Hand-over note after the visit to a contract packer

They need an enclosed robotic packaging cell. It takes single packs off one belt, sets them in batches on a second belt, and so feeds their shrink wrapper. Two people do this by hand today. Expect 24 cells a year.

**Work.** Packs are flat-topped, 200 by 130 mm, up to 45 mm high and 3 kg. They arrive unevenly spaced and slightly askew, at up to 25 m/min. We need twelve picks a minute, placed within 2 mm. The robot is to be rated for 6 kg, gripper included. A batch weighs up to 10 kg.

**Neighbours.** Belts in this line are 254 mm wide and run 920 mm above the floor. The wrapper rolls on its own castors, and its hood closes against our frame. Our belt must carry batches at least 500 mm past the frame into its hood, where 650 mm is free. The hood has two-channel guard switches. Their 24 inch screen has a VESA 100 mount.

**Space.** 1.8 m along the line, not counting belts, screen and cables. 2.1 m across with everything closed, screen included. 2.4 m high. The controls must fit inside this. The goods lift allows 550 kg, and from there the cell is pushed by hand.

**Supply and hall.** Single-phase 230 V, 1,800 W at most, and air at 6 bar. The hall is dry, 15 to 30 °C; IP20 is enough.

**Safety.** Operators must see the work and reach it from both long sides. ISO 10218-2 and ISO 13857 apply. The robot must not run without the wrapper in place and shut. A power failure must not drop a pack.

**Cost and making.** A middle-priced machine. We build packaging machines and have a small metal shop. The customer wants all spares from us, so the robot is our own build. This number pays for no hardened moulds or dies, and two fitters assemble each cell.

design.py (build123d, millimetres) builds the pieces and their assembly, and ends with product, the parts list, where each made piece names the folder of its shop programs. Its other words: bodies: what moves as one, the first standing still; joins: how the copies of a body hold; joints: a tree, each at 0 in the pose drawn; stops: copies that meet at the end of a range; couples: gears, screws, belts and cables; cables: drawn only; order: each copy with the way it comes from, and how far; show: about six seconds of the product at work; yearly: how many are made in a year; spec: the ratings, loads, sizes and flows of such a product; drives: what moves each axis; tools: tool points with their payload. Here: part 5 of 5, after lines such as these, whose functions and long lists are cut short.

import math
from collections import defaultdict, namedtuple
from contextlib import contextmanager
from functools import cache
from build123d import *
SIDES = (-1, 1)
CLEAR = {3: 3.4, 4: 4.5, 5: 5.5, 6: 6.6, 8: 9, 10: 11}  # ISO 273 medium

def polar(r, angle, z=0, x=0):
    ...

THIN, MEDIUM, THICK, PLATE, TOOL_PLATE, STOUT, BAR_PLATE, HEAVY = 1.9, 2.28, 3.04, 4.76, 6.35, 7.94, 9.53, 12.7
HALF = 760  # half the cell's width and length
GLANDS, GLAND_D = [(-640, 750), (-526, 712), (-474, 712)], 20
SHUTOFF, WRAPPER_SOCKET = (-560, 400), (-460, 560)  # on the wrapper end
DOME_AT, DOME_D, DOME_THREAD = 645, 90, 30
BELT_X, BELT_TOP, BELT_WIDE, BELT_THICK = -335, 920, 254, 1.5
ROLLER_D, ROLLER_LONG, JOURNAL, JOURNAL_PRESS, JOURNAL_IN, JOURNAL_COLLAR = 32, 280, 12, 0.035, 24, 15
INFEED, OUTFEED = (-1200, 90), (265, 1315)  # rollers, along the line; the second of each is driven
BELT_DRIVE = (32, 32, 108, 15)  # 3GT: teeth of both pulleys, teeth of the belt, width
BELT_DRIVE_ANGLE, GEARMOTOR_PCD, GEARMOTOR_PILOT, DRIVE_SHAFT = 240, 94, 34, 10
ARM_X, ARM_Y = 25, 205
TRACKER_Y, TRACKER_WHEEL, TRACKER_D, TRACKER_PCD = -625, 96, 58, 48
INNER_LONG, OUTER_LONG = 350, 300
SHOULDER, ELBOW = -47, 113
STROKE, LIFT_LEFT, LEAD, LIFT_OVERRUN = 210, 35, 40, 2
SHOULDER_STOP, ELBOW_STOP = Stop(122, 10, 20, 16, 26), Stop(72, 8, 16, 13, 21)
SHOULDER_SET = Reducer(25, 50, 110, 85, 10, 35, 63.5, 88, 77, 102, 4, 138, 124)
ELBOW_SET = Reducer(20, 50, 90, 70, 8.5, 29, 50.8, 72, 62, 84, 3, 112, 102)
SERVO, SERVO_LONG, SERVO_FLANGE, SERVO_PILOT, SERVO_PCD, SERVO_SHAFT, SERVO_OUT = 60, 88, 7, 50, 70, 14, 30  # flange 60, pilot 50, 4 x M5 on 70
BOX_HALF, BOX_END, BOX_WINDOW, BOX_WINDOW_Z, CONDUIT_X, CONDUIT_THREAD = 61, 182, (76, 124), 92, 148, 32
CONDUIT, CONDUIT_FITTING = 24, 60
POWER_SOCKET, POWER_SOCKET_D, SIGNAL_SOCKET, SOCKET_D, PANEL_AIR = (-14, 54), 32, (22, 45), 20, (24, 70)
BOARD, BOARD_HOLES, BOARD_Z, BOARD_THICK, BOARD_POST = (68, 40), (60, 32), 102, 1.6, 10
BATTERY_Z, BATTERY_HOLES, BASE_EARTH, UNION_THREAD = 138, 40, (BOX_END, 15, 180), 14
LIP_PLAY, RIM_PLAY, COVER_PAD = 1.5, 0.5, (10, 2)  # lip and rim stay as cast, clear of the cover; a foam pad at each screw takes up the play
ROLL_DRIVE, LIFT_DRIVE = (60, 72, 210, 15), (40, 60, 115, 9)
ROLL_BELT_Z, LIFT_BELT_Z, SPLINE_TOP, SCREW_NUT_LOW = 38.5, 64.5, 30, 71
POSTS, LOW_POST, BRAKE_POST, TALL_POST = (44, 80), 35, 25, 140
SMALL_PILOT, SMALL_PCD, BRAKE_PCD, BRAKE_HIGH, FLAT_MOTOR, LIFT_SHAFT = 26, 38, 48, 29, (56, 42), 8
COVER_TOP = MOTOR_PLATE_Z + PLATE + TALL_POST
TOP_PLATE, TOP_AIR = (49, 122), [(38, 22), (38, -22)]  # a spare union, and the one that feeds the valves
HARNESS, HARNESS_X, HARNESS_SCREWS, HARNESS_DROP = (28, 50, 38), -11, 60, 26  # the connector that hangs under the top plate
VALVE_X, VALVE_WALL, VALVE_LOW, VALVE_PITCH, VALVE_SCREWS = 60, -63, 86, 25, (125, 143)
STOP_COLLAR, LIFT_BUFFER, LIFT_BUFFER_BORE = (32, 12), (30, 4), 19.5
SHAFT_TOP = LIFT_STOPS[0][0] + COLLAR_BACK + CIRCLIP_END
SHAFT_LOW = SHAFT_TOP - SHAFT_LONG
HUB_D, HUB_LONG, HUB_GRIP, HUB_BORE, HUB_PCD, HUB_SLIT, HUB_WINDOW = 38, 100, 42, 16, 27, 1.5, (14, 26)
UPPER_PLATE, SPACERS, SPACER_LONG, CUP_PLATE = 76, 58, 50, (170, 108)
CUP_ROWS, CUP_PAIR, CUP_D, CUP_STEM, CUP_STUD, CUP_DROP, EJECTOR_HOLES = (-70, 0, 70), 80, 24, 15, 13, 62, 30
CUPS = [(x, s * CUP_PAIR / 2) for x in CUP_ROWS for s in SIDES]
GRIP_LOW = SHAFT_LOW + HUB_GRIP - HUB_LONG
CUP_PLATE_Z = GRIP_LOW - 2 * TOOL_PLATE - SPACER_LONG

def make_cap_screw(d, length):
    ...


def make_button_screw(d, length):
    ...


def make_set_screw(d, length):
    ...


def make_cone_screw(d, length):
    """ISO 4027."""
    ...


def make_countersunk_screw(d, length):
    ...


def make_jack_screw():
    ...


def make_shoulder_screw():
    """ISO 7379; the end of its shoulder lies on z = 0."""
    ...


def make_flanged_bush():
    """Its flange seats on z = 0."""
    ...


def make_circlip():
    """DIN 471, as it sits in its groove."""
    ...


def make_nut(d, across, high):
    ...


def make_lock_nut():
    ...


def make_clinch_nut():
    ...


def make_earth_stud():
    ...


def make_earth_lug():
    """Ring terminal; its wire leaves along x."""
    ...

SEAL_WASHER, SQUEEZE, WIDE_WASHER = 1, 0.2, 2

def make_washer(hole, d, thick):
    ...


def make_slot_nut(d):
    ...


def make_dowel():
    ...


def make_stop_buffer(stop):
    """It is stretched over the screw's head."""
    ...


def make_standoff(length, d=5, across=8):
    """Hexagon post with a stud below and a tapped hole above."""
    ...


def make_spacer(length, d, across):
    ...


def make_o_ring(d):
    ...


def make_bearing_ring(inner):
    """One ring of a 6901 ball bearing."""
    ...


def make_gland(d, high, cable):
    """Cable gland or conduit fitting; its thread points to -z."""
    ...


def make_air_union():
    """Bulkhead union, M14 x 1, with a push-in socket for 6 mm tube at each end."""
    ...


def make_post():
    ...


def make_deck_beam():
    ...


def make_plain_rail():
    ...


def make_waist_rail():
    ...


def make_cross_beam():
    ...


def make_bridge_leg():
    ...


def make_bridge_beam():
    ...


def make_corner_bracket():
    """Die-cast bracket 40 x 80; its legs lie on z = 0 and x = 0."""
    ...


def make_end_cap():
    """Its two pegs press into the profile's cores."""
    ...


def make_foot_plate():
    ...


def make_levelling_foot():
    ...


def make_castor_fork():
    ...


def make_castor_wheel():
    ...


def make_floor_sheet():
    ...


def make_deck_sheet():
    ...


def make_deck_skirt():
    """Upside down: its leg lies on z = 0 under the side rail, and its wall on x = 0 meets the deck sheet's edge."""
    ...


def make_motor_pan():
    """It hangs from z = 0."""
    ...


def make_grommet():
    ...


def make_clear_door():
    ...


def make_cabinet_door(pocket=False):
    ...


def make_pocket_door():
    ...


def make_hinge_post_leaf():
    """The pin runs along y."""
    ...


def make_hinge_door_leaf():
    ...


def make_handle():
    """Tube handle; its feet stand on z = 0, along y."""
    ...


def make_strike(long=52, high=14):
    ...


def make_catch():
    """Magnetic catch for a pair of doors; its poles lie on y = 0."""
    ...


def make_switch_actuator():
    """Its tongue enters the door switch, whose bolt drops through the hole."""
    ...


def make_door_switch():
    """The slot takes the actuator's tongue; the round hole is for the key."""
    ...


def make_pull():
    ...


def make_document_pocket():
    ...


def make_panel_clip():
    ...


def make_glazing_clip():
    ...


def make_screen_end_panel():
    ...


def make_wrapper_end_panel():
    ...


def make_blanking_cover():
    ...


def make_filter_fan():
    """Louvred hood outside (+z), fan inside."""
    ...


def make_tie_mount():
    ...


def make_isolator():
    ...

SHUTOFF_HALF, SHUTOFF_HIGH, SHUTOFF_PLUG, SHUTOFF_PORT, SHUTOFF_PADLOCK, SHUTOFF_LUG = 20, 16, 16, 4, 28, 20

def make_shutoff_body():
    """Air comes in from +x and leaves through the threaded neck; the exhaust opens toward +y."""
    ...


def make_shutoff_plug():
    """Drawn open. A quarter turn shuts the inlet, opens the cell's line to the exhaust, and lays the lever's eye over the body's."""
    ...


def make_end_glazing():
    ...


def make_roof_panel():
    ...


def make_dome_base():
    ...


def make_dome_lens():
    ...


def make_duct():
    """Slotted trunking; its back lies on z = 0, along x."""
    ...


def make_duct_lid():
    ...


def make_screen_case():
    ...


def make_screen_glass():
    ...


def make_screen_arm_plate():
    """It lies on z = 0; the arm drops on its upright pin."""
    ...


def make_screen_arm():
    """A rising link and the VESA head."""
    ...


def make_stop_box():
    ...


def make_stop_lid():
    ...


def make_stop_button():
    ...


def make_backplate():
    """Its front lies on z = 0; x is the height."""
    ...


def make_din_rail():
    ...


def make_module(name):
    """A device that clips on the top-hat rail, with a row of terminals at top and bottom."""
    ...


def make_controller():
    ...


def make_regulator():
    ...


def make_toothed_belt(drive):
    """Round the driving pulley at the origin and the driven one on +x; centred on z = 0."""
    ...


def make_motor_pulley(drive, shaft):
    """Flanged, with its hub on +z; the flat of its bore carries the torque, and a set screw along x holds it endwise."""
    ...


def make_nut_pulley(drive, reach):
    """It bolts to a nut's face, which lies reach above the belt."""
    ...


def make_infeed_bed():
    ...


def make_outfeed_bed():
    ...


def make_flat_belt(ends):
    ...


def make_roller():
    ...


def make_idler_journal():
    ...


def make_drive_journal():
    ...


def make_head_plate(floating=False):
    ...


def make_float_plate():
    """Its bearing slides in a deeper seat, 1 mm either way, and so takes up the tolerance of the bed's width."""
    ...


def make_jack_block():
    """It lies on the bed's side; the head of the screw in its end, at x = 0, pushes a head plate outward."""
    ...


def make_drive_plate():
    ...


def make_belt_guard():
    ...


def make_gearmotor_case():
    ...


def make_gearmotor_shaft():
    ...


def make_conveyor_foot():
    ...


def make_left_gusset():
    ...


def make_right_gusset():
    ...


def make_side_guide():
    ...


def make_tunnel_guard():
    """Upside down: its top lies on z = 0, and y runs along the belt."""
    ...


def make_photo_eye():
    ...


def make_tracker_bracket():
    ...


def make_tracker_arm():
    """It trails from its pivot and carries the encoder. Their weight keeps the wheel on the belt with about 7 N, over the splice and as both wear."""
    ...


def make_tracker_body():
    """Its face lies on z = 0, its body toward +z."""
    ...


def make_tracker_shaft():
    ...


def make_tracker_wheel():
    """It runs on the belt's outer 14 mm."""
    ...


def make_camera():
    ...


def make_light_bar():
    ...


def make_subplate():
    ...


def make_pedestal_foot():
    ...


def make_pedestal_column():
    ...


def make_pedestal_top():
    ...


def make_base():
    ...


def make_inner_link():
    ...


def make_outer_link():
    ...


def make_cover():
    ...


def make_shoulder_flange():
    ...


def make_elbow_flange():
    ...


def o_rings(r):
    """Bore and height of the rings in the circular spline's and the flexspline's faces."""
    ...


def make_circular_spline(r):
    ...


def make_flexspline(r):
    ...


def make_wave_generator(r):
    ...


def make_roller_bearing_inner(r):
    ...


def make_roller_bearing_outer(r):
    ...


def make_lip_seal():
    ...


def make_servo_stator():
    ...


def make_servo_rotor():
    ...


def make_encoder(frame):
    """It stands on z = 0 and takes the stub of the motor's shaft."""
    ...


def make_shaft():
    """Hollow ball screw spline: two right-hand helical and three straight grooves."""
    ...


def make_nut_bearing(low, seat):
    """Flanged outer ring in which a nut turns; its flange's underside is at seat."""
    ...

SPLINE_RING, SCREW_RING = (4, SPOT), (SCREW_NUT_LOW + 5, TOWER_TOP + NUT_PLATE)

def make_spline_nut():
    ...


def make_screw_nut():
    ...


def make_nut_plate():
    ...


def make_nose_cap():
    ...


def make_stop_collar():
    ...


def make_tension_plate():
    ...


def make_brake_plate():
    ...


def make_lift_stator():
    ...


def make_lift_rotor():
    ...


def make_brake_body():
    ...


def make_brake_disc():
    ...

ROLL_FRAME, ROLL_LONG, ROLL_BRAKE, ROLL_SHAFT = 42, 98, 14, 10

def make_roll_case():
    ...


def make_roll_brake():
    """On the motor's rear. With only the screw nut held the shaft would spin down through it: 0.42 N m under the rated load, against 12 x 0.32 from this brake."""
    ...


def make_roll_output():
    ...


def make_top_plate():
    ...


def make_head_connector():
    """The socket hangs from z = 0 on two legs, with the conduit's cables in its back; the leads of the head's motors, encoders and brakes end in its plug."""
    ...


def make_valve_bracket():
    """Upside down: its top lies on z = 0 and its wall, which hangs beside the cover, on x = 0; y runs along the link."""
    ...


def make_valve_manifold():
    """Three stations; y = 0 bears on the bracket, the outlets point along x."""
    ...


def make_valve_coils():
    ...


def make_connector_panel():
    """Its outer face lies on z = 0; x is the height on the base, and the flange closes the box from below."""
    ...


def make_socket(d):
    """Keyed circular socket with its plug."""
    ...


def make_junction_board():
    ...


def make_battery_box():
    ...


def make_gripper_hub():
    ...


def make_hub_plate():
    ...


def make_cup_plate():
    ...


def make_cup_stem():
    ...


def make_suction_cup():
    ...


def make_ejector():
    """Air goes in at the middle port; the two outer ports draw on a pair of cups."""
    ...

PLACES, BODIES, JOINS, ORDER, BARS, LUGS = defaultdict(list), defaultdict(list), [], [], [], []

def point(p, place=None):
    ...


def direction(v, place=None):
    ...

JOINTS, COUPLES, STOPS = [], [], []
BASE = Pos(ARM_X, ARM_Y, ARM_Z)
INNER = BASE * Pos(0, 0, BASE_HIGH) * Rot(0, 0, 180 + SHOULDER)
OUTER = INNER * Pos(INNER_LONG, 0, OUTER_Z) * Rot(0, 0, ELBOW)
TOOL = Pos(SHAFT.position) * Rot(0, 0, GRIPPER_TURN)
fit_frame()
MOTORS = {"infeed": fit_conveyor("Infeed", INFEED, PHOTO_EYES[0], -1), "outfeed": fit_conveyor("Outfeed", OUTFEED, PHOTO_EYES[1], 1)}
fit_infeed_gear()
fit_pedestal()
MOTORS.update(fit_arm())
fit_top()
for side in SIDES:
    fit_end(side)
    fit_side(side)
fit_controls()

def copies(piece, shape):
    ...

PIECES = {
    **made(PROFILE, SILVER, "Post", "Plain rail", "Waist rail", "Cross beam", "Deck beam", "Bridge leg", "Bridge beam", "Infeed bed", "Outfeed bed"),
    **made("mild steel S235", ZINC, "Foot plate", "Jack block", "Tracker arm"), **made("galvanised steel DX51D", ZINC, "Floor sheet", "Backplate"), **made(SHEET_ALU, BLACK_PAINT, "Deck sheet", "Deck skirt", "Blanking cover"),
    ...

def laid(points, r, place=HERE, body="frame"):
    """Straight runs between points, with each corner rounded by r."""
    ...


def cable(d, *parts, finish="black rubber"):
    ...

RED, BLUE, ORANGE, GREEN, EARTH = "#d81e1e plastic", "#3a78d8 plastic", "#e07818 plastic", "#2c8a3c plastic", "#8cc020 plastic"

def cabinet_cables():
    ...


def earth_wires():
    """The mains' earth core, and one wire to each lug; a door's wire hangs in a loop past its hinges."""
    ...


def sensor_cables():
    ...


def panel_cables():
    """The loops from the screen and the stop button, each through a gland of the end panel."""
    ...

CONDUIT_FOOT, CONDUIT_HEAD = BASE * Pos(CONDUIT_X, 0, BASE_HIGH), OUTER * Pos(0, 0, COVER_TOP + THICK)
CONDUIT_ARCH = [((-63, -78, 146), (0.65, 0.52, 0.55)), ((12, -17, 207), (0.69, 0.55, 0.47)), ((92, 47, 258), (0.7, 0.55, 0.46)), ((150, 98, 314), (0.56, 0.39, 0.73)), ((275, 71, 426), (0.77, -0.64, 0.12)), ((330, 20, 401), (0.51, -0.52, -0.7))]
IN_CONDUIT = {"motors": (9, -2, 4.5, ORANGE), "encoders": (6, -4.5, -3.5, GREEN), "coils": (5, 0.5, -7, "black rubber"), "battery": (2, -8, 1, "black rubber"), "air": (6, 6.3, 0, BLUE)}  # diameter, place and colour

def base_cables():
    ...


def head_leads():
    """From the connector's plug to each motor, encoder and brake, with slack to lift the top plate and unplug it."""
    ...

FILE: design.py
def arm_cables():
    yield cable(CONDUIT, laid([(0, 0, 0), (0, 0, CONDUIT_FITTING)], 0, CONDUIT_FOOT), [["inner link", point(p, INNER), direction(Vector(v).normalized(), INNER)] for p, v in CONDUIT_ARCH],
                laid([(0, 0, CONDUIT_FITTING), (0, 0, 0)], 0, CONDUIT_HEAD, "outer link"))
    top, back, valve_y = COVER_TOP + THICK, COVER_TOP - HARNESS_DROP, VALVE_WALL - THICK
    for name, (d, x, y, finish) in IN_CONDUIT.items():
        ends = [(x, y, 154), (*TOP_AIR[1], 154), (*TOP_AIR[1], top - 8)] if name == "air" else [(x, y, back)]
        yield cable(d, laid([(x, y, top + 10), *ends], 3 * d, OUTER, "outer link"), finish=finish)
    yield cable(4, laid([(HARNESS_X + HARNESS[0] / 2 - 1, 12, back - 9), (TOP_AIR[0][0], 0, back - 9), (TOP_AIR[0][0], 0, top + 50), (VALVE_X, valve_y - 37, top + 50), (VALVE_X, valve_y - 37, VALVE_LOW + 102)], 16, OUTER, "outer link"))
    yield cable(6, laid([(*TOP_AIR[1], top + 6), (*TOP_AIR[1], top + 50), (-4, valve_y - 37.5, top + 30), (-4, valve_y - 37.5, VALVE_LOW + 20), (VALVE_X - 28, valve_y - 37.5, VALVE_LOW + 20)], 24, OUTER, "outer link"), finish=RED)
    for k, x in enumerate(CUP_ROWS):
        y, (u, v, _) = valve_y - (k + 0.5) * VALVE_PITCH, polar(3.2, 120 * k)
        window, port = GRIP_LOW + HUB_WINDOW[1] + v, CUP_PLATE_Z + TOOL_PLATE + 26
        reach = [(-62, u, window), (-70, 0, port + 30)] if k == 0 else [(-40 - 6 * k, u, window), (-46, 50 * (3 - 2 * k), port + 50), (x, 50 * (3 - 2 * k), port + 22), (x, 0, port + 22)]
        yield cable(4, laid([(VALVE_X + 30, y, VALVE_LOW + 10), (VALVE_X + 75, y, VALVE_LOW + 10), (VALVE_X + 85, y, 230)], 30, OUTER, "outer link"), [["outer link", point((215 + 8 * k, y / 2, 340 + 8 * k), OUTER), direction((0.9, 0.43, 0), OUTER)]],
                    laid([(u, v, SHAFT_TOP + 12), (u, v, window), *reach, (x, 0, port - 4)], 13, TOOL, "shaft"), finish=RED)
        for s in SIDES:
            yield cable(4, laid([(x, s * 17, port - 4), (x, s * 17, port + 14), (x, s * CUP_PAIR / 2, port + 14), (x, s * CUP_PAIR / 2, CUP_PLATE_Z + CUP_STUD + 3)], 12, TOOL, "shaft"), finish=RED)


# Supply rails
#   230 V, 16 A: mains cord, main switch, circuit breaker. From there straight to the 24 V supply and the arm controller's control supply, and through the safety contactors to its servo power and both belt drivers.
#   24 V, 10 A: power supply, terminal block with a 2 A fuse in each outlet. From there to safety relay, logic controller, network switch, computer, screen, camera and fans; sensors and lights are fed by the logic controller.
#   Earth: the cord's core goes to the earth bar, and a wire from there to the frame, the arm's base and each black door and panel; motors are earthed through their cables.
#   200 V and 48 V servo buses: made in the arm controller from its servo power.   5 V for the encoders and 24 V, 1 A for brakes and valves: made from its control supply, and so kept through a stop.
#   6 V: the encoders' battery in the base, behind a fuse and a blocking diode.
#   Air, 6 bar: lockable shut-off valve, which also vents the cell; filter regulator, union in the base, conduit, union in the top plate, valves, hollow shaft, ejectors, cups. A valve shuts to let go, so the cups hold when the power fails.
# Consumers
#   Shoulder and elbow motors (400 W, 2.8 A rated, 8.4 A peak), roll motor (100 W, 1 A, 3 A peak): three cores of 0.5 mm2 each. Lift motor (48 V, 200 W, 5.3 A, 16 A peak): three of 1 mm2.
#   Amplifiers 1 to 4 feed them through the orange 14 mm cable (12 phases, earth, and 7 cores of 0.25 mm2 for the coils) and the power socket; three motors go on in a 9 mm cable through the conduit to the head's connector.
#   Their four encoders: the controller's encoder inputs, green cable, signal socket, conduit, head's connector; the battery joins them from the junction board.
#   Lift brake, roll brake and three valves: the controller's brake and tool outputs, orange cable, junction board with fuse and freewheel diodes, conduit, head's connector.
#   Infeed and outfeed gearmotors (120 W, 2 A peak): a driver each, started by the logic controller; each cable leaves the cabinet by a gland.
# Stop circuit
#   Six two-channel inputs of the safety relay: the stop button (green cable), four clear doors with two locking switches in series on each, and the wrapper's guard switches (socket in the wrapper end panel).
#   The wrapper's hood covers the outfeed, and its lead is too short for it to be rolled off: the arm runs only with the wrapper in place, plugged in and shut.
#   The relay's direct output makes the controller brake all four axes on their path (stop category 1); half a second later its delayed output drops the contactors, which cuts all six drives, and lift and roll brakes fall in.
#   If the mains fail, the amplifiers short the motors' windings to brake them. The relay closes again only on a reset from the screen, through the logic controller.
#   A request to open the doors takes the same way and stops the cell; 1 s after any stop begins, the relay powers the door locks free. A reset first drops them, and the relay closes once all report shut and locked.
CABLES = [*cabinet_cables(), *earth_wires(), *sensor_cables(), *panel_cables(), *base_cables(), *head_leads(), *arm_cables()]


if __name__ == "__main__":
    assembly = Compound(children=[
        *copies("Post", make_post()),  # Post
        *copies("Foot plate", make_foot_plate()),  # Foot plate
        *copies("Foot lock nut", make_nut(16, 24, 8)),  # Foot lock nut
        *copies("Levelling foot", make_levelling_foot()),  # Levelling foot
        *copies("Plain rail", make_plain_rail()),  # Plain rail
        *copies("Corner bracket", make_corner_bracket()),  # Corner bracket
        *copies("Slot nut M8", make_slot_nut(8)),  # Slot nut M8
        *copies("Cross beam", make_cross_beam()),  # Cross beam
        *copies("Castor fork", make_castor_fork()),  # Castor fork
        *copies("Castor wheel", make_castor_wheel()),  # Castor wheel
        *copies("Floor sheet", make_floor_sheet()),  # Floor sheet
        *copies("Slot nut M6", make_slot_nut(6)),  # Slot nut M6
        *copies("Earth lug", make_earth_lug()),  # Earth lug
        *copies("Backplate", make_backplate()),  # Backplate
        *copies("Clinch nut", make_clinch_nut()),  # Clinch nut
        *copies("Grommet", make_grommet()),  # Grommet
        *copies("Top-hat rail", make_din_rail()),  # Top-hat rail
        *copies("Circuit breaker", make_module("Circuit breaker")),  # Circuit breaker
        *copies("Contactor", make_module("Contactor")),  # Contactor
        *copies("Power supply", make_module("Power supply")),  # Power supply
        *copies("Safety relay", make_module("Safety relay")),  # Safety relay
        *copies("Earth bar", make_module("Earth bar")),  # Earth bar
        *copies("Infeed driver", make_module("Infeed driver")),  # Infeed driver
        *copies("Outfeed driver", make_module("Outfeed driver")),  # Outfeed driver
        *copies("Terminal block", make_module("Terminal block")),  # Terminal block
        *copies("Logic controller", make_module("Logic controller")),  # Logic controller
        *copies("Network switch", make_module("Network switch")),  # Network switch
        *copies("Screen computer", make_module("Screen computer")),  # Screen computer
        *copies("Filter regulator", make_regulator()),  # Filter regulator
        *copies("Arm controller", make_controller()),  # Arm controller
        *copies("Deck sheet", make_deck_sheet()),  # Deck sheet
        *copies("Motor pan", make_motor_pan()),  # Motor pan
        *copies("Deck skirt", make_deck_skirt()),  # Deck skirt
        *copies("Waist rail", make_waist_rail()),  # Waist rail
        *copies("Deck beam", make_deck_beam()),  # Deck beam
        *copies("Infeed bed", make_infeed_bed()),  # Infeed bed
        *copies("Roller", make_roller()),  # Roller
        *copies("Idler journal", make_idler_journal()),  # Idler journal
        *copies("Head plate", make_head_plate()),  # Head plate
        *copies("Float plate", make_float_plate()),  # Float plate
        *copies("Jack block", make_jack_block()),  # Jack block
        *copies("Bearing outer ring", make_bearing_ring(False)),  # Bearing outer ring
        *copies("Bearing inner ring", make_bearing_ring(True)),  # Bearing inner ring
        *copies("Side guide", make_side_guide()),  # Side guide
        *copies("Drive journal", make_drive_journal()),  # Drive journal
        *copies("Drive plate", make_drive_plate()),  # Drive plate
        *copies("Infeed belt", make_flat_belt(INFEED)),  # Infeed belt
        *copies("Gearmotor case", make_gearmotor_case()),  # Gearmotor case
        *copies("Gearmotor shaft", make_gearmotor_shaft()),  # Gearmotor shaft
        *copies("Conveyor pulley", make_motor_pulley(BELT_DRIVE, DRIVE_SHAFT)),  # Conveyor pulley
        *copies("Conveyor drive belt", make_toothed_belt(BELT_DRIVE)),  # Conveyor drive belt
        *copies("Belt guard", make_belt_guard()),  # Belt guard
        *copies("Conveyor foot", make_conveyor_foot()),  # Conveyor foot
        *copies("Photo eye", make_photo_eye()),  # Photo eye
        *copies("Left gusset", make_left_gusset()),  # Left gusset
        *copies("Right gusset", make_right_gusset()),  # Right gusset
        *copies("Outfeed bed", make_outfeed_bed()),  # Outfeed bed
        *copies("Outfeed belt", make_flat_belt(OUTFEED)),  # Outfeed belt
        *copies("Tunnel guard", make_tunnel_guard()),  # Tunnel guard
        *copies("Tracker bracket", make_tracker_bracket()),  # Tracker bracket
        *copies("Tracker arm", make_tracker_arm()),  # Tracker arm
        *copies("Tracker bush", make_flanged_bush()),  # Tracker bush
        *copies("Shoulder screw", make_shoulder_screw()),  # Shoulder screw
        *copies("Pivot nut", make_nut(6, 10, 7)),  # Pivot nut
        *copies("Tracker body", make_tracker_body()),  # Tracker body
        *copies("Tracker shaft", make_tracker_shaft()),  # Tracker shaft
        *copies("Tracker wheel", make_tracker_wheel()),  # Tracker wheel
        *copies("Bridge leg", make_bridge_leg()),  # Bridge leg
        *copies("Bridge beam", make_bridge_beam()),  # Bridge beam
        *copies("End cap", make_end_cap()),  # End cap
        *copies("Light bar", make_light_bar()),  # Light bar
        *copies("Camera", make_camera()),  # Camera
        *copies("Subplate", make_subplate()),  # Subplate
        *copies("Pedestal foot", make_pedestal_foot()),  # Pedestal foot
        *copies("Pedestal column", make_pedestal_column()),  # Pedestal column
        *copies("Pedestal top", make_pedestal_top()),  # Pedestal top
        *copies("Dowel", make_dowel()),  # Dowel
        *copies("Base", make_base()),  # Base
        *copies("Connector panel", make_connector_panel()),  # Connector panel
        *copies("Shoulder buffer", make_stop_buffer(SHOULDER_STOP)),  # Shoulder buffer
        *copies("Power socket", make_socket(POWER_SOCKET_D)),  # Power socket
        *copies("Socket", make_socket(SOCKET_D)),  # Socket
        *copies("Gland nut M20", make_nut(GLAND_D, 24, 5)),  # Gland nut M20
        *copies("Air union", make_air_union()),  # Air union
        *copies("Union nut", make_nut(UNION_THREAD, 17, 4)),  # Union nut
        *copies("Board spacer", make_spacer(BOARD_POST, 3, 5.5)),  # Board spacer
        *copies("Junction board", make_junction_board()),  # Junction board
        *copies("Battery box", make_battery_box()),  # Battery box
        *copies("Gland M32", make_gland(CONDUIT_THREAD, CONDUIT_FITTING, CONDUIT + 1)),  # Gland M32
        *copies("Shoulder flange", make_shoulder_flange()),  # Shoulder flange
        *copies("Lip seal", make_lip_seal()),  # Lip seal
        *copies("Shoulder spline O-ring", make_o_ring(o_rings(SHOULDER_SET)[0][0])),  # Shoulder spline O-ring
        *copies("Shoulder circular spline", make_circular_spline(SHOULDER_SET)),  # Shoulder circular spline
        *copies("Shoulder bearing inner", make_roller_bearing_inner(SHOULDER_SET)),  # Shoulder bearing inner
        *copies("Shoulder bearing outer", make_roller_bearing_outer(SHOULDER_SET)),  # Shoulder bearing outer
        *copies("Shoulder flexspline", make_flexspline(SHOULDER_SET)),  # Shoulder flexspline
        *copies("Shoulder wave generator", make_wave_generator(SHOULDER_SET)),  # Shoulder wave generator
        *copies("Servo stator", make_servo_stator()),  # Servo stator
        *copies("Servo rotor", make_servo_rotor()),  # Servo rotor
        *copies("Servo encoder", make_encoder(SERVO)),  # Servo encoder
        *copies("Shoulder brim O-ring", make_o_ring(o_rings(SHOULDER_SET)[1][0])),  # Shoulder brim O-ring
        *copies("Inner link", make_inner_link()),  # Inner link
        *copies("Elbow flange", make_elbow_flange()),  # Elbow flange
        *copies("Elbow spline O-ring", make_o_ring(o_rings(ELBOW_SET)[0][0])),  # Elbow spline O-ring
        *copies("Elbow circular spline", make_circular_spline(ELBOW_SET)),  # Elbow circular spline
        *copies("Elbow bearing inner", make_roller_bearing_inner(ELBOW_SET)),  # Elbow bearing inner
        *copies("Elbow bearing outer", make_roller_bearing_outer(ELBOW_SET)),  # Elbow bearing outer
        *copies("Elbow flexspline", make_flexspline(ELBOW_SET)),  # Elbow flexspline
        *copies("Elbow wave generator", make_wave_generator(ELBOW_SET)),  # Elbow wave generator
        *copies("Elbow brim O-ring", make_o_ring(o_rings(ELBOW_SET)[1][0])),  # Elbow brim O-ring
        *copies("Outer link", make_outer_link()),  # Outer link
        *copies("Elbow buffer", make_stop_buffer(ELBOW_STOP)),  # Elbow buffer
        *copies("Spline nut bearing", make_nut_bearing(*SPLINE_RING)),  # Spline nut bearing
        *copies("Spline nut", make_spline_nut()),  # Spline nut
        *copies("Spline nut pulley", make_nut_pulley(ROLL_DRIVE, ROLL_BELT_Z - SPLINE_TOP)),  # Spline nut pulley
        *copies("Low post", make_standoff(LOW_POST)),  # Low post
        *copies("Tension plate", make_tension_plate()),  # Tension plate
        *copies("Roll motor case", make_roll_case()),  # Roll motor case
        *copies("Roll motor output", make_roll_output()),  # Roll motor output
        *copies("Roll brake", make_roll_brake()),  # Roll brake
        *copies("Roll encoder", make_encoder(ROLL_FRAME)),  # Roll encoder
        *copies("Roll pulley", make_motor_pulley(ROLL_DRIVE, ROLL_SHAFT)),  # Roll pulley
        *copies("Tall post", make_standoff(TALL_POST)),  # Tall post
        *copies("Roll belt", make_toothed_belt(ROLL_DRIVE)),  # Roll belt
        *copies("Lift stator", make_lift_stator()),  # Lift stator
        *copies("Lift rotor", make_lift_rotor()),  # Lift rotor
        *copies("Lift pulley", make_motor_pulley(LIFT_DRIVE, LIFT_SHAFT)),  # Lift pulley
        *copies("Brake post", make_standoff(BRAKE_POST)),  # Brake post
        *copies("Nut plate", make_nut_plate()),  # Nut plate
        *copies("Screw nut bearing", make_nut_bearing(*SCREW_RING)),  # Screw nut bearing
        *copies("Screw nut", make_screw_nut()),  # Screw nut
        *copies("Screw nut pulley", make_nut_pulley(LIFT_DRIVE, SCREW_NUT_LOW - LIFT_BELT_Z)),  # Screw nut pulley
        *copies("Lift belt", make_toothed_belt(LIFT_DRIVE)),  # Lift belt
        *copies("Brake plate", make_brake_plate()),  # Brake plate
        *copies("Brake body", make_brake_body()),  # Brake body
        *copies("Brake disc", make_brake_disc()),  # Brake disc
        *copies("Shaft", make_shaft()),  # Shaft
        *copies("Cover pad", make_washer(CLEAR[4], *COVER_PAD)),  # Cover pad
        *copies("Cover", make_cover()),  # Cover
        *copies("Sealing washer", make_washer(4, 8, SEAL_WASHER)),  # Sealing washer
        *copies("Top plate", make_top_plate()),  # Top plate
        *copies("Head connector", make_head_connector()),  # Head connector
        *copies("Gland nut M32", make_nut(CONDUIT_THREAD, 36, 5)),  # Gland nut M32
        *copies("Gland M12", make_gland(12, 18, 6)),  # Gland M12
        *copies("Gland nut M12", make_nut(12, 15, 5)),  # Gland nut M12
        *copies("Valve bracket", make_valve_bracket()),  # Valve bracket
        *copies("Valve manifold", make_valve_manifold()),  # Valve manifold
        *copies("Valve coils", make_valve_coils()),  # Valve coils
        *copies("Nose cap", make_nose_cap()),  # Nose cap
        *copies("Lift buffer", make_washer(LIFT_BUFFER_BORE, *LIFT_BUFFER)),  # Lift buffer
        *copies("Stop collar", make_stop_collar()),  # Stop collar
        *copies("Circlip", make_circlip()),  # Circlip
        *copies("Gripper hub", make_gripper_hub()),  # Gripper hub
        *copies("Hub plate", make_hub_plate()),  # Hub plate
        *copies("Gripper spacer", make_spacer(SPACER_LONG, 5, 8)),  # Gripper spacer
        *copies("Cup plate", make_cup_plate()),  # Cup plate
        *copies("Ejector", make_ejector()),  # Ejector
        *copies("Cup stem", make_cup_stem()),  # Cup stem
        *copies("Suction cup", make_suction_cup()),  # Suction cup
        *copies("Cup nut", make_nut(10, 16, 5)),  # Cup nut
        *copies("Duct", make_duct()),  # Duct
        *copies("Duct lid", make_duct_lid()),  # Duct lid
        *copies("Roof panel", make_roof_panel()),  # Roof panel
        *copies("Dome base", make_dome_base()),  # Dome base
        *copies("Dome lens", make_dome_lens()),  # Dome lens
        *copies("Dome nut", make_nut(DOME_THREAD, 36, 6)),  # Dome nut
        *copies("Panel clip", make_panel_clip()),  # Panel clip
        *copies("Screen end panel", make_screen_end_panel()),  # Screen end panel
        *copies("Earth stud", make_earth_stud()),  # Earth stud

        *copies("Lock nut", make_lock_nut()),  # Lock nut
        *copies("Pull", make_pull()),  # Pull
        *copies("Gland M20", make_gland(GLAND_D, 25, 12)),  # Gland M20
        *copies("Filter fan", make_filter_fan()),  # Filter fan
        *copies("Tie mount", make_tie_mount()),  # Tie mount
        *copies("Blanking cover", make_blanking_cover()),  # Blanking cover
        *copies("Glazing clip", make_glazing_clip()),  # Glazing clip
        *copies("End glazing", make_end_glazing()),  # End glazing
        *copies("Catch", make_catch()),  # Catch
        *copies("Cabinet door", make_cabinet_door()),  # Cabinet door
        *copies("Hinge post leaf", make_hinge_post_leaf()),  # Hinge post leaf
        *copies("Hinge door leaf", make_hinge_door_leaf()),  # Hinge door leaf
        *copies("Strike", make_strike()),  # Strike
        *copies("Pocket door", make_pocket_door()),  # Pocket door
        *copies("Document pocket", make_document_pocket()),  # Document pocket
        *copies("Door switch", make_door_switch()),  # Door switch
        *copies("Clear door", make_clear_door()),  # Clear door
        *copies("Switch actuator", make_switch_actuator()),  # Switch actuator
        *copies("Handle", make_handle()),  # Handle
        *copies("Wide washer", make_washer(8.4, 24, WIDE_WASHER)),  # Wide washer
        *copies("Wrapper end panel", make_wrapper_end_panel()),  # Wrapper end panel
        *copies("Isolator", make_isolator()),  # Isolator
        *copies("Shutoff body", make_shutoff_body()),  # Shutoff body
        *copies("Shutoff plug", make_shutoff_plug()),  # Shutoff plug
        *copies("Stop box", make_stop_box()),  # Stop box
        *copies("Stop lid", make_stop_lid()),  # Stop lid
        *copies("Stop button", make_stop_button()),  # Stop button
        *copies("Screen arm plate", make_screen_arm_plate()),  # Screen arm plate
        *copies("Screen arm", make_screen_arm()),  # Screen arm
        *copies("Screen case", make_screen_case()),  # Screen case
        *copies("Screen glass", make_screen_glass()),  # Screen glass
        *copies("Button screw M3x6", make_button_screw(3, 6)),  # Button screw M3x6
        *copies("Button screw M4x8", make_button_screw(4, 8)),  # Button screw M4x8
        *copies("Button screw M4x10", make_button_screw(4, 10)),  # Button screw M4x10
        *copies("Button screw M4x12", make_button_screw(4, 12)),  # Button screw M4x12
        *copies("Button screw M4x16", make_button_screw(4, 16)),  # Button screw M4x16
        *copies("Button screw M5x12", make_button_screw(5, 12)),  # Button screw M5x12
        *copies("Button screw M6x8", make_button_screw(6, 8)),  # Button screw M6x8
        *copies("Button screw M6x12", make_button_screw(6, 12)),  # Button screw M6x12
        *copies("Button screw M6x14", make_button_screw(6, 14)),  # Button screw M6x14
        *copies("Button screw M6x16", make_button_screw(6, 16)),  # Button screw M6x16
        *copies("Button screw M6x18", make_button_screw(6, 18)),  # Button screw M6x18
        *copies("Button screw M6x20", make_button_screw(6, 20)),  # Button screw M6x20
        *copies("Button screw M6x22", make_button_screw(6, 22)),  # Button screw M6x22
        *copies("Button screw M8x14", make_button_screw(8, 14)),  # Button screw M8x14
        *copies("Button screw M8x16", make_button_screw(8, 16)),  # Button screw M8x16
        *copies("Button screw M8x20", make_button_screw(8, 20)),  # Button screw M8x20
        *copies("Cap screw M3x10", make_cap_screw(3, 10)),  # Cap screw M3x10
        *copies("Cap screw M3x12", make_cap_screw(3, 12)),  # Cap screw M3x12
        *copies("Cap screw M3x30", make_cap_screw(3, 30)),  # Cap screw M3x30
        *copies("Cap screw M3x35", make_cap_screw(3, 35)),  # Cap screw M3x35
        *copies("Cap screw M4x14", make_cap_screw(4, 14)),  # Cap screw M4x14
        *copies("Cap screw M4x16", make_cap_screw(4, 16)),  # Cap screw M4x16
        *copies("Cap screw M4x25", make_cap_screw(4, 25)),  # Cap screw M4x25
        *copies("Cap screw M4x35", make_cap_screw(4, 35)),  # Cap screw M4x35
        *copies("Cap screw M5x14", make_cap_screw(5, 14)),  # Cap screw M5x14
        *copies("Cap screw M5x16", make_cap_screw(5, 16)),  # Cap screw M5x16
        *copies("Cap screw M5x18", make_cap_screw(5, 18)),  # Cap screw M5x18
        *copies("Cap screw M5x22", make_cap_screw(5, 22)),  # Cap screw M5x22
        *copies("Cap screw M6x18", make_cap_screw(6, 18)),  # Cap screw M6x18
        *copies("Cap screw M8x16", make_cap_screw(8, 16)),  # Cap screw M8x16
        *copies("Cap screw M8x22", make_cap_screw(8, 22)),  # Cap screw M8x22
        *copies("Cap screw M10x20", make_cap_screw(10, 20)),  # Cap screw M10x20
        *copies("Cap screw M10x25", make_cap_screw(10, 25)),  # Cap screw M10x25
        *copies("Countersunk screw M8x30", make_countersunk_screw(8, 30)),  # Countersunk screw M8x30
        *copies("Hexagon screw M5x16", make_jack_screw()),  # Hexagon screw M5x16
        *copies("Cone screw M5x10", make_cone_screw(5, 10)),  # Cone screw M5x10
        *copies("Set screw M4x5", make_set_screw(4, 5)),  # Set screw M4x5
        *copies("Set screw M4x6", make_set_screw(4, 6)),  # Set screw M4x6
        *copies("Set screw M8x10", make_set_screw(8, 10)),  # Set screw M8x10
    ])

DRIVES = {"shoulder": (47, 127, 440), "elbow": (33, 73, 700), "lift": (100, 300, 2000), "roll": (3.3, 9.5, 2500), "infeed": (3, 4.5, 1710), "outfeed": (3, 4.5, 1710)}  # rated, peak, speed
# The ranges are the arm's own. It could reach the end glazing, the bridge, the belts and its base: the controller's safe zones keep it off them, and stay in force through every stop.
# The speeds are each axis' greatest; the controller lowers them with payload and pose, so that no reducer passes its peak.
DRIVE_WORDS = {"lift": {"brake": True, "with": "roll"}, "roll": {"brake": True}}


def infeed_by(angle):
    """The infeed's roller, and the tracker's wheel that rolls on its belt."""
    return {"infeed": angle, "tracker": round(-angle * (ROLLER_D + BELT_THICK) / TRACKER_WHEEL)}


def arm_over(y, lift, turn=0):
    """The arm's joints with the cups over the middle of the belts at y."""
    dx, dy = BELT_X - ARM_X, y - ARM_Y
    elbow = math.acos((dx ** 2 + dy ** 2 - INNER_LONG ** 2 - OUTER_LONG ** 2) / (2 * INNER_LONG * OUTER_LONG))
    shoulder = math.degrees(math.atan2(-dy, -dx) - math.atan2(OUTER_LONG * math.sin(elbow), INNER_LONG + OUTER_LONG * math.cos(elbow))) - SHOULDER
    elbow = math.degrees(elbow) - ELBOW
    return {"shoulder": round(shoulder, 1), "elbow": round(elbow, 1), "lift": lift, "roll": round(turn - shoulder - elbow, 1)}


product = {
    "name": "Guarded SCARA batching cell",
    "yearly": 24,
    "pieces": PIECES,
    "bodies": {"frame": [], **{body: names for body, names in BODIES.items() if body != "frame"}},
    "joins": JOINS,
    "joints": JOINTS,
    "stops": STOPS,
    "couples": COUPLES,
    "drives": [{"joint": name, "by": MOTORS[name], "rated": rated, "peak": peak, "speed": speed, **DRIVE_WORDS.get(name, {})} for name, (rated, peak, speed) in DRIVES.items()],
    "tools": [{"on": "Gripper hub-1", "at": point((0, 0, SHAFT_LOW), TOOL), "payload_kg": 6}],  # the arm's rating, gripper included; the six cups pull 90 N, enough for products of 3 kg
    "cables": CABLES,
    "order": ORDER,
    "show": [{"move": {**arm_over(-120, LIFT_LEFT), **infeed_by(720)}, "seconds": 1}, {"move": {"lift": -60}, "seconds": 0.5}, {"move": {"lift": LIFT_LEFT}, "seconds": 0.5},
             {"move": {**arm_over(560, LIFT_LEFT, 90), **infeed_by(1440)}, "seconds": 1.3}, {"move": {"lift": -60}, "seconds": 0.5}, {"move": {"lift": LIFT_LEFT}, "seconds": 0.5},
             {"move": {"shoulder": 0, "elbow": 0, "lift": 0, "roll": 0, "outfeed": 1440}, "seconds": 1.2}, {"light": True, "seconds": 0.5}],
    "spec": {"grams": 480000,
             "volts": 230, "watts": 1800, "ip": 20, "mates": [["Screen case-1", "VESA 100"]],
             "flows": [{"of": "air", "bar": 6, "in": [SHUTOFF[0], HALF + 2 * SHUTOFF_HALF + 10, SHUTOFF[1]], "out": [SHUTOFF[0], HALF - 10, SHUTOFF[1]], "open": {"shutoff": 0}, "shut": {"shutoff": 90}, "bore": 3},
                       {"of": "air", "bar": 6, "in": point((BOX_END + THIN + 16, *PANEL_AIR), BASE), "out": point((BOX_END - 18, *PANEL_AIR), BASE), "bore": 3},
                       {"of": "air", "bar": 0.8, "in": point((*CUPS[0], CUP_PLATE_Z - CUP_DROP + 2), TOOL), "out": point((*CUPS[0], CUP_PLATE_Z + CUP_STUD + 7), TOOL), "bore": 3}]},
}
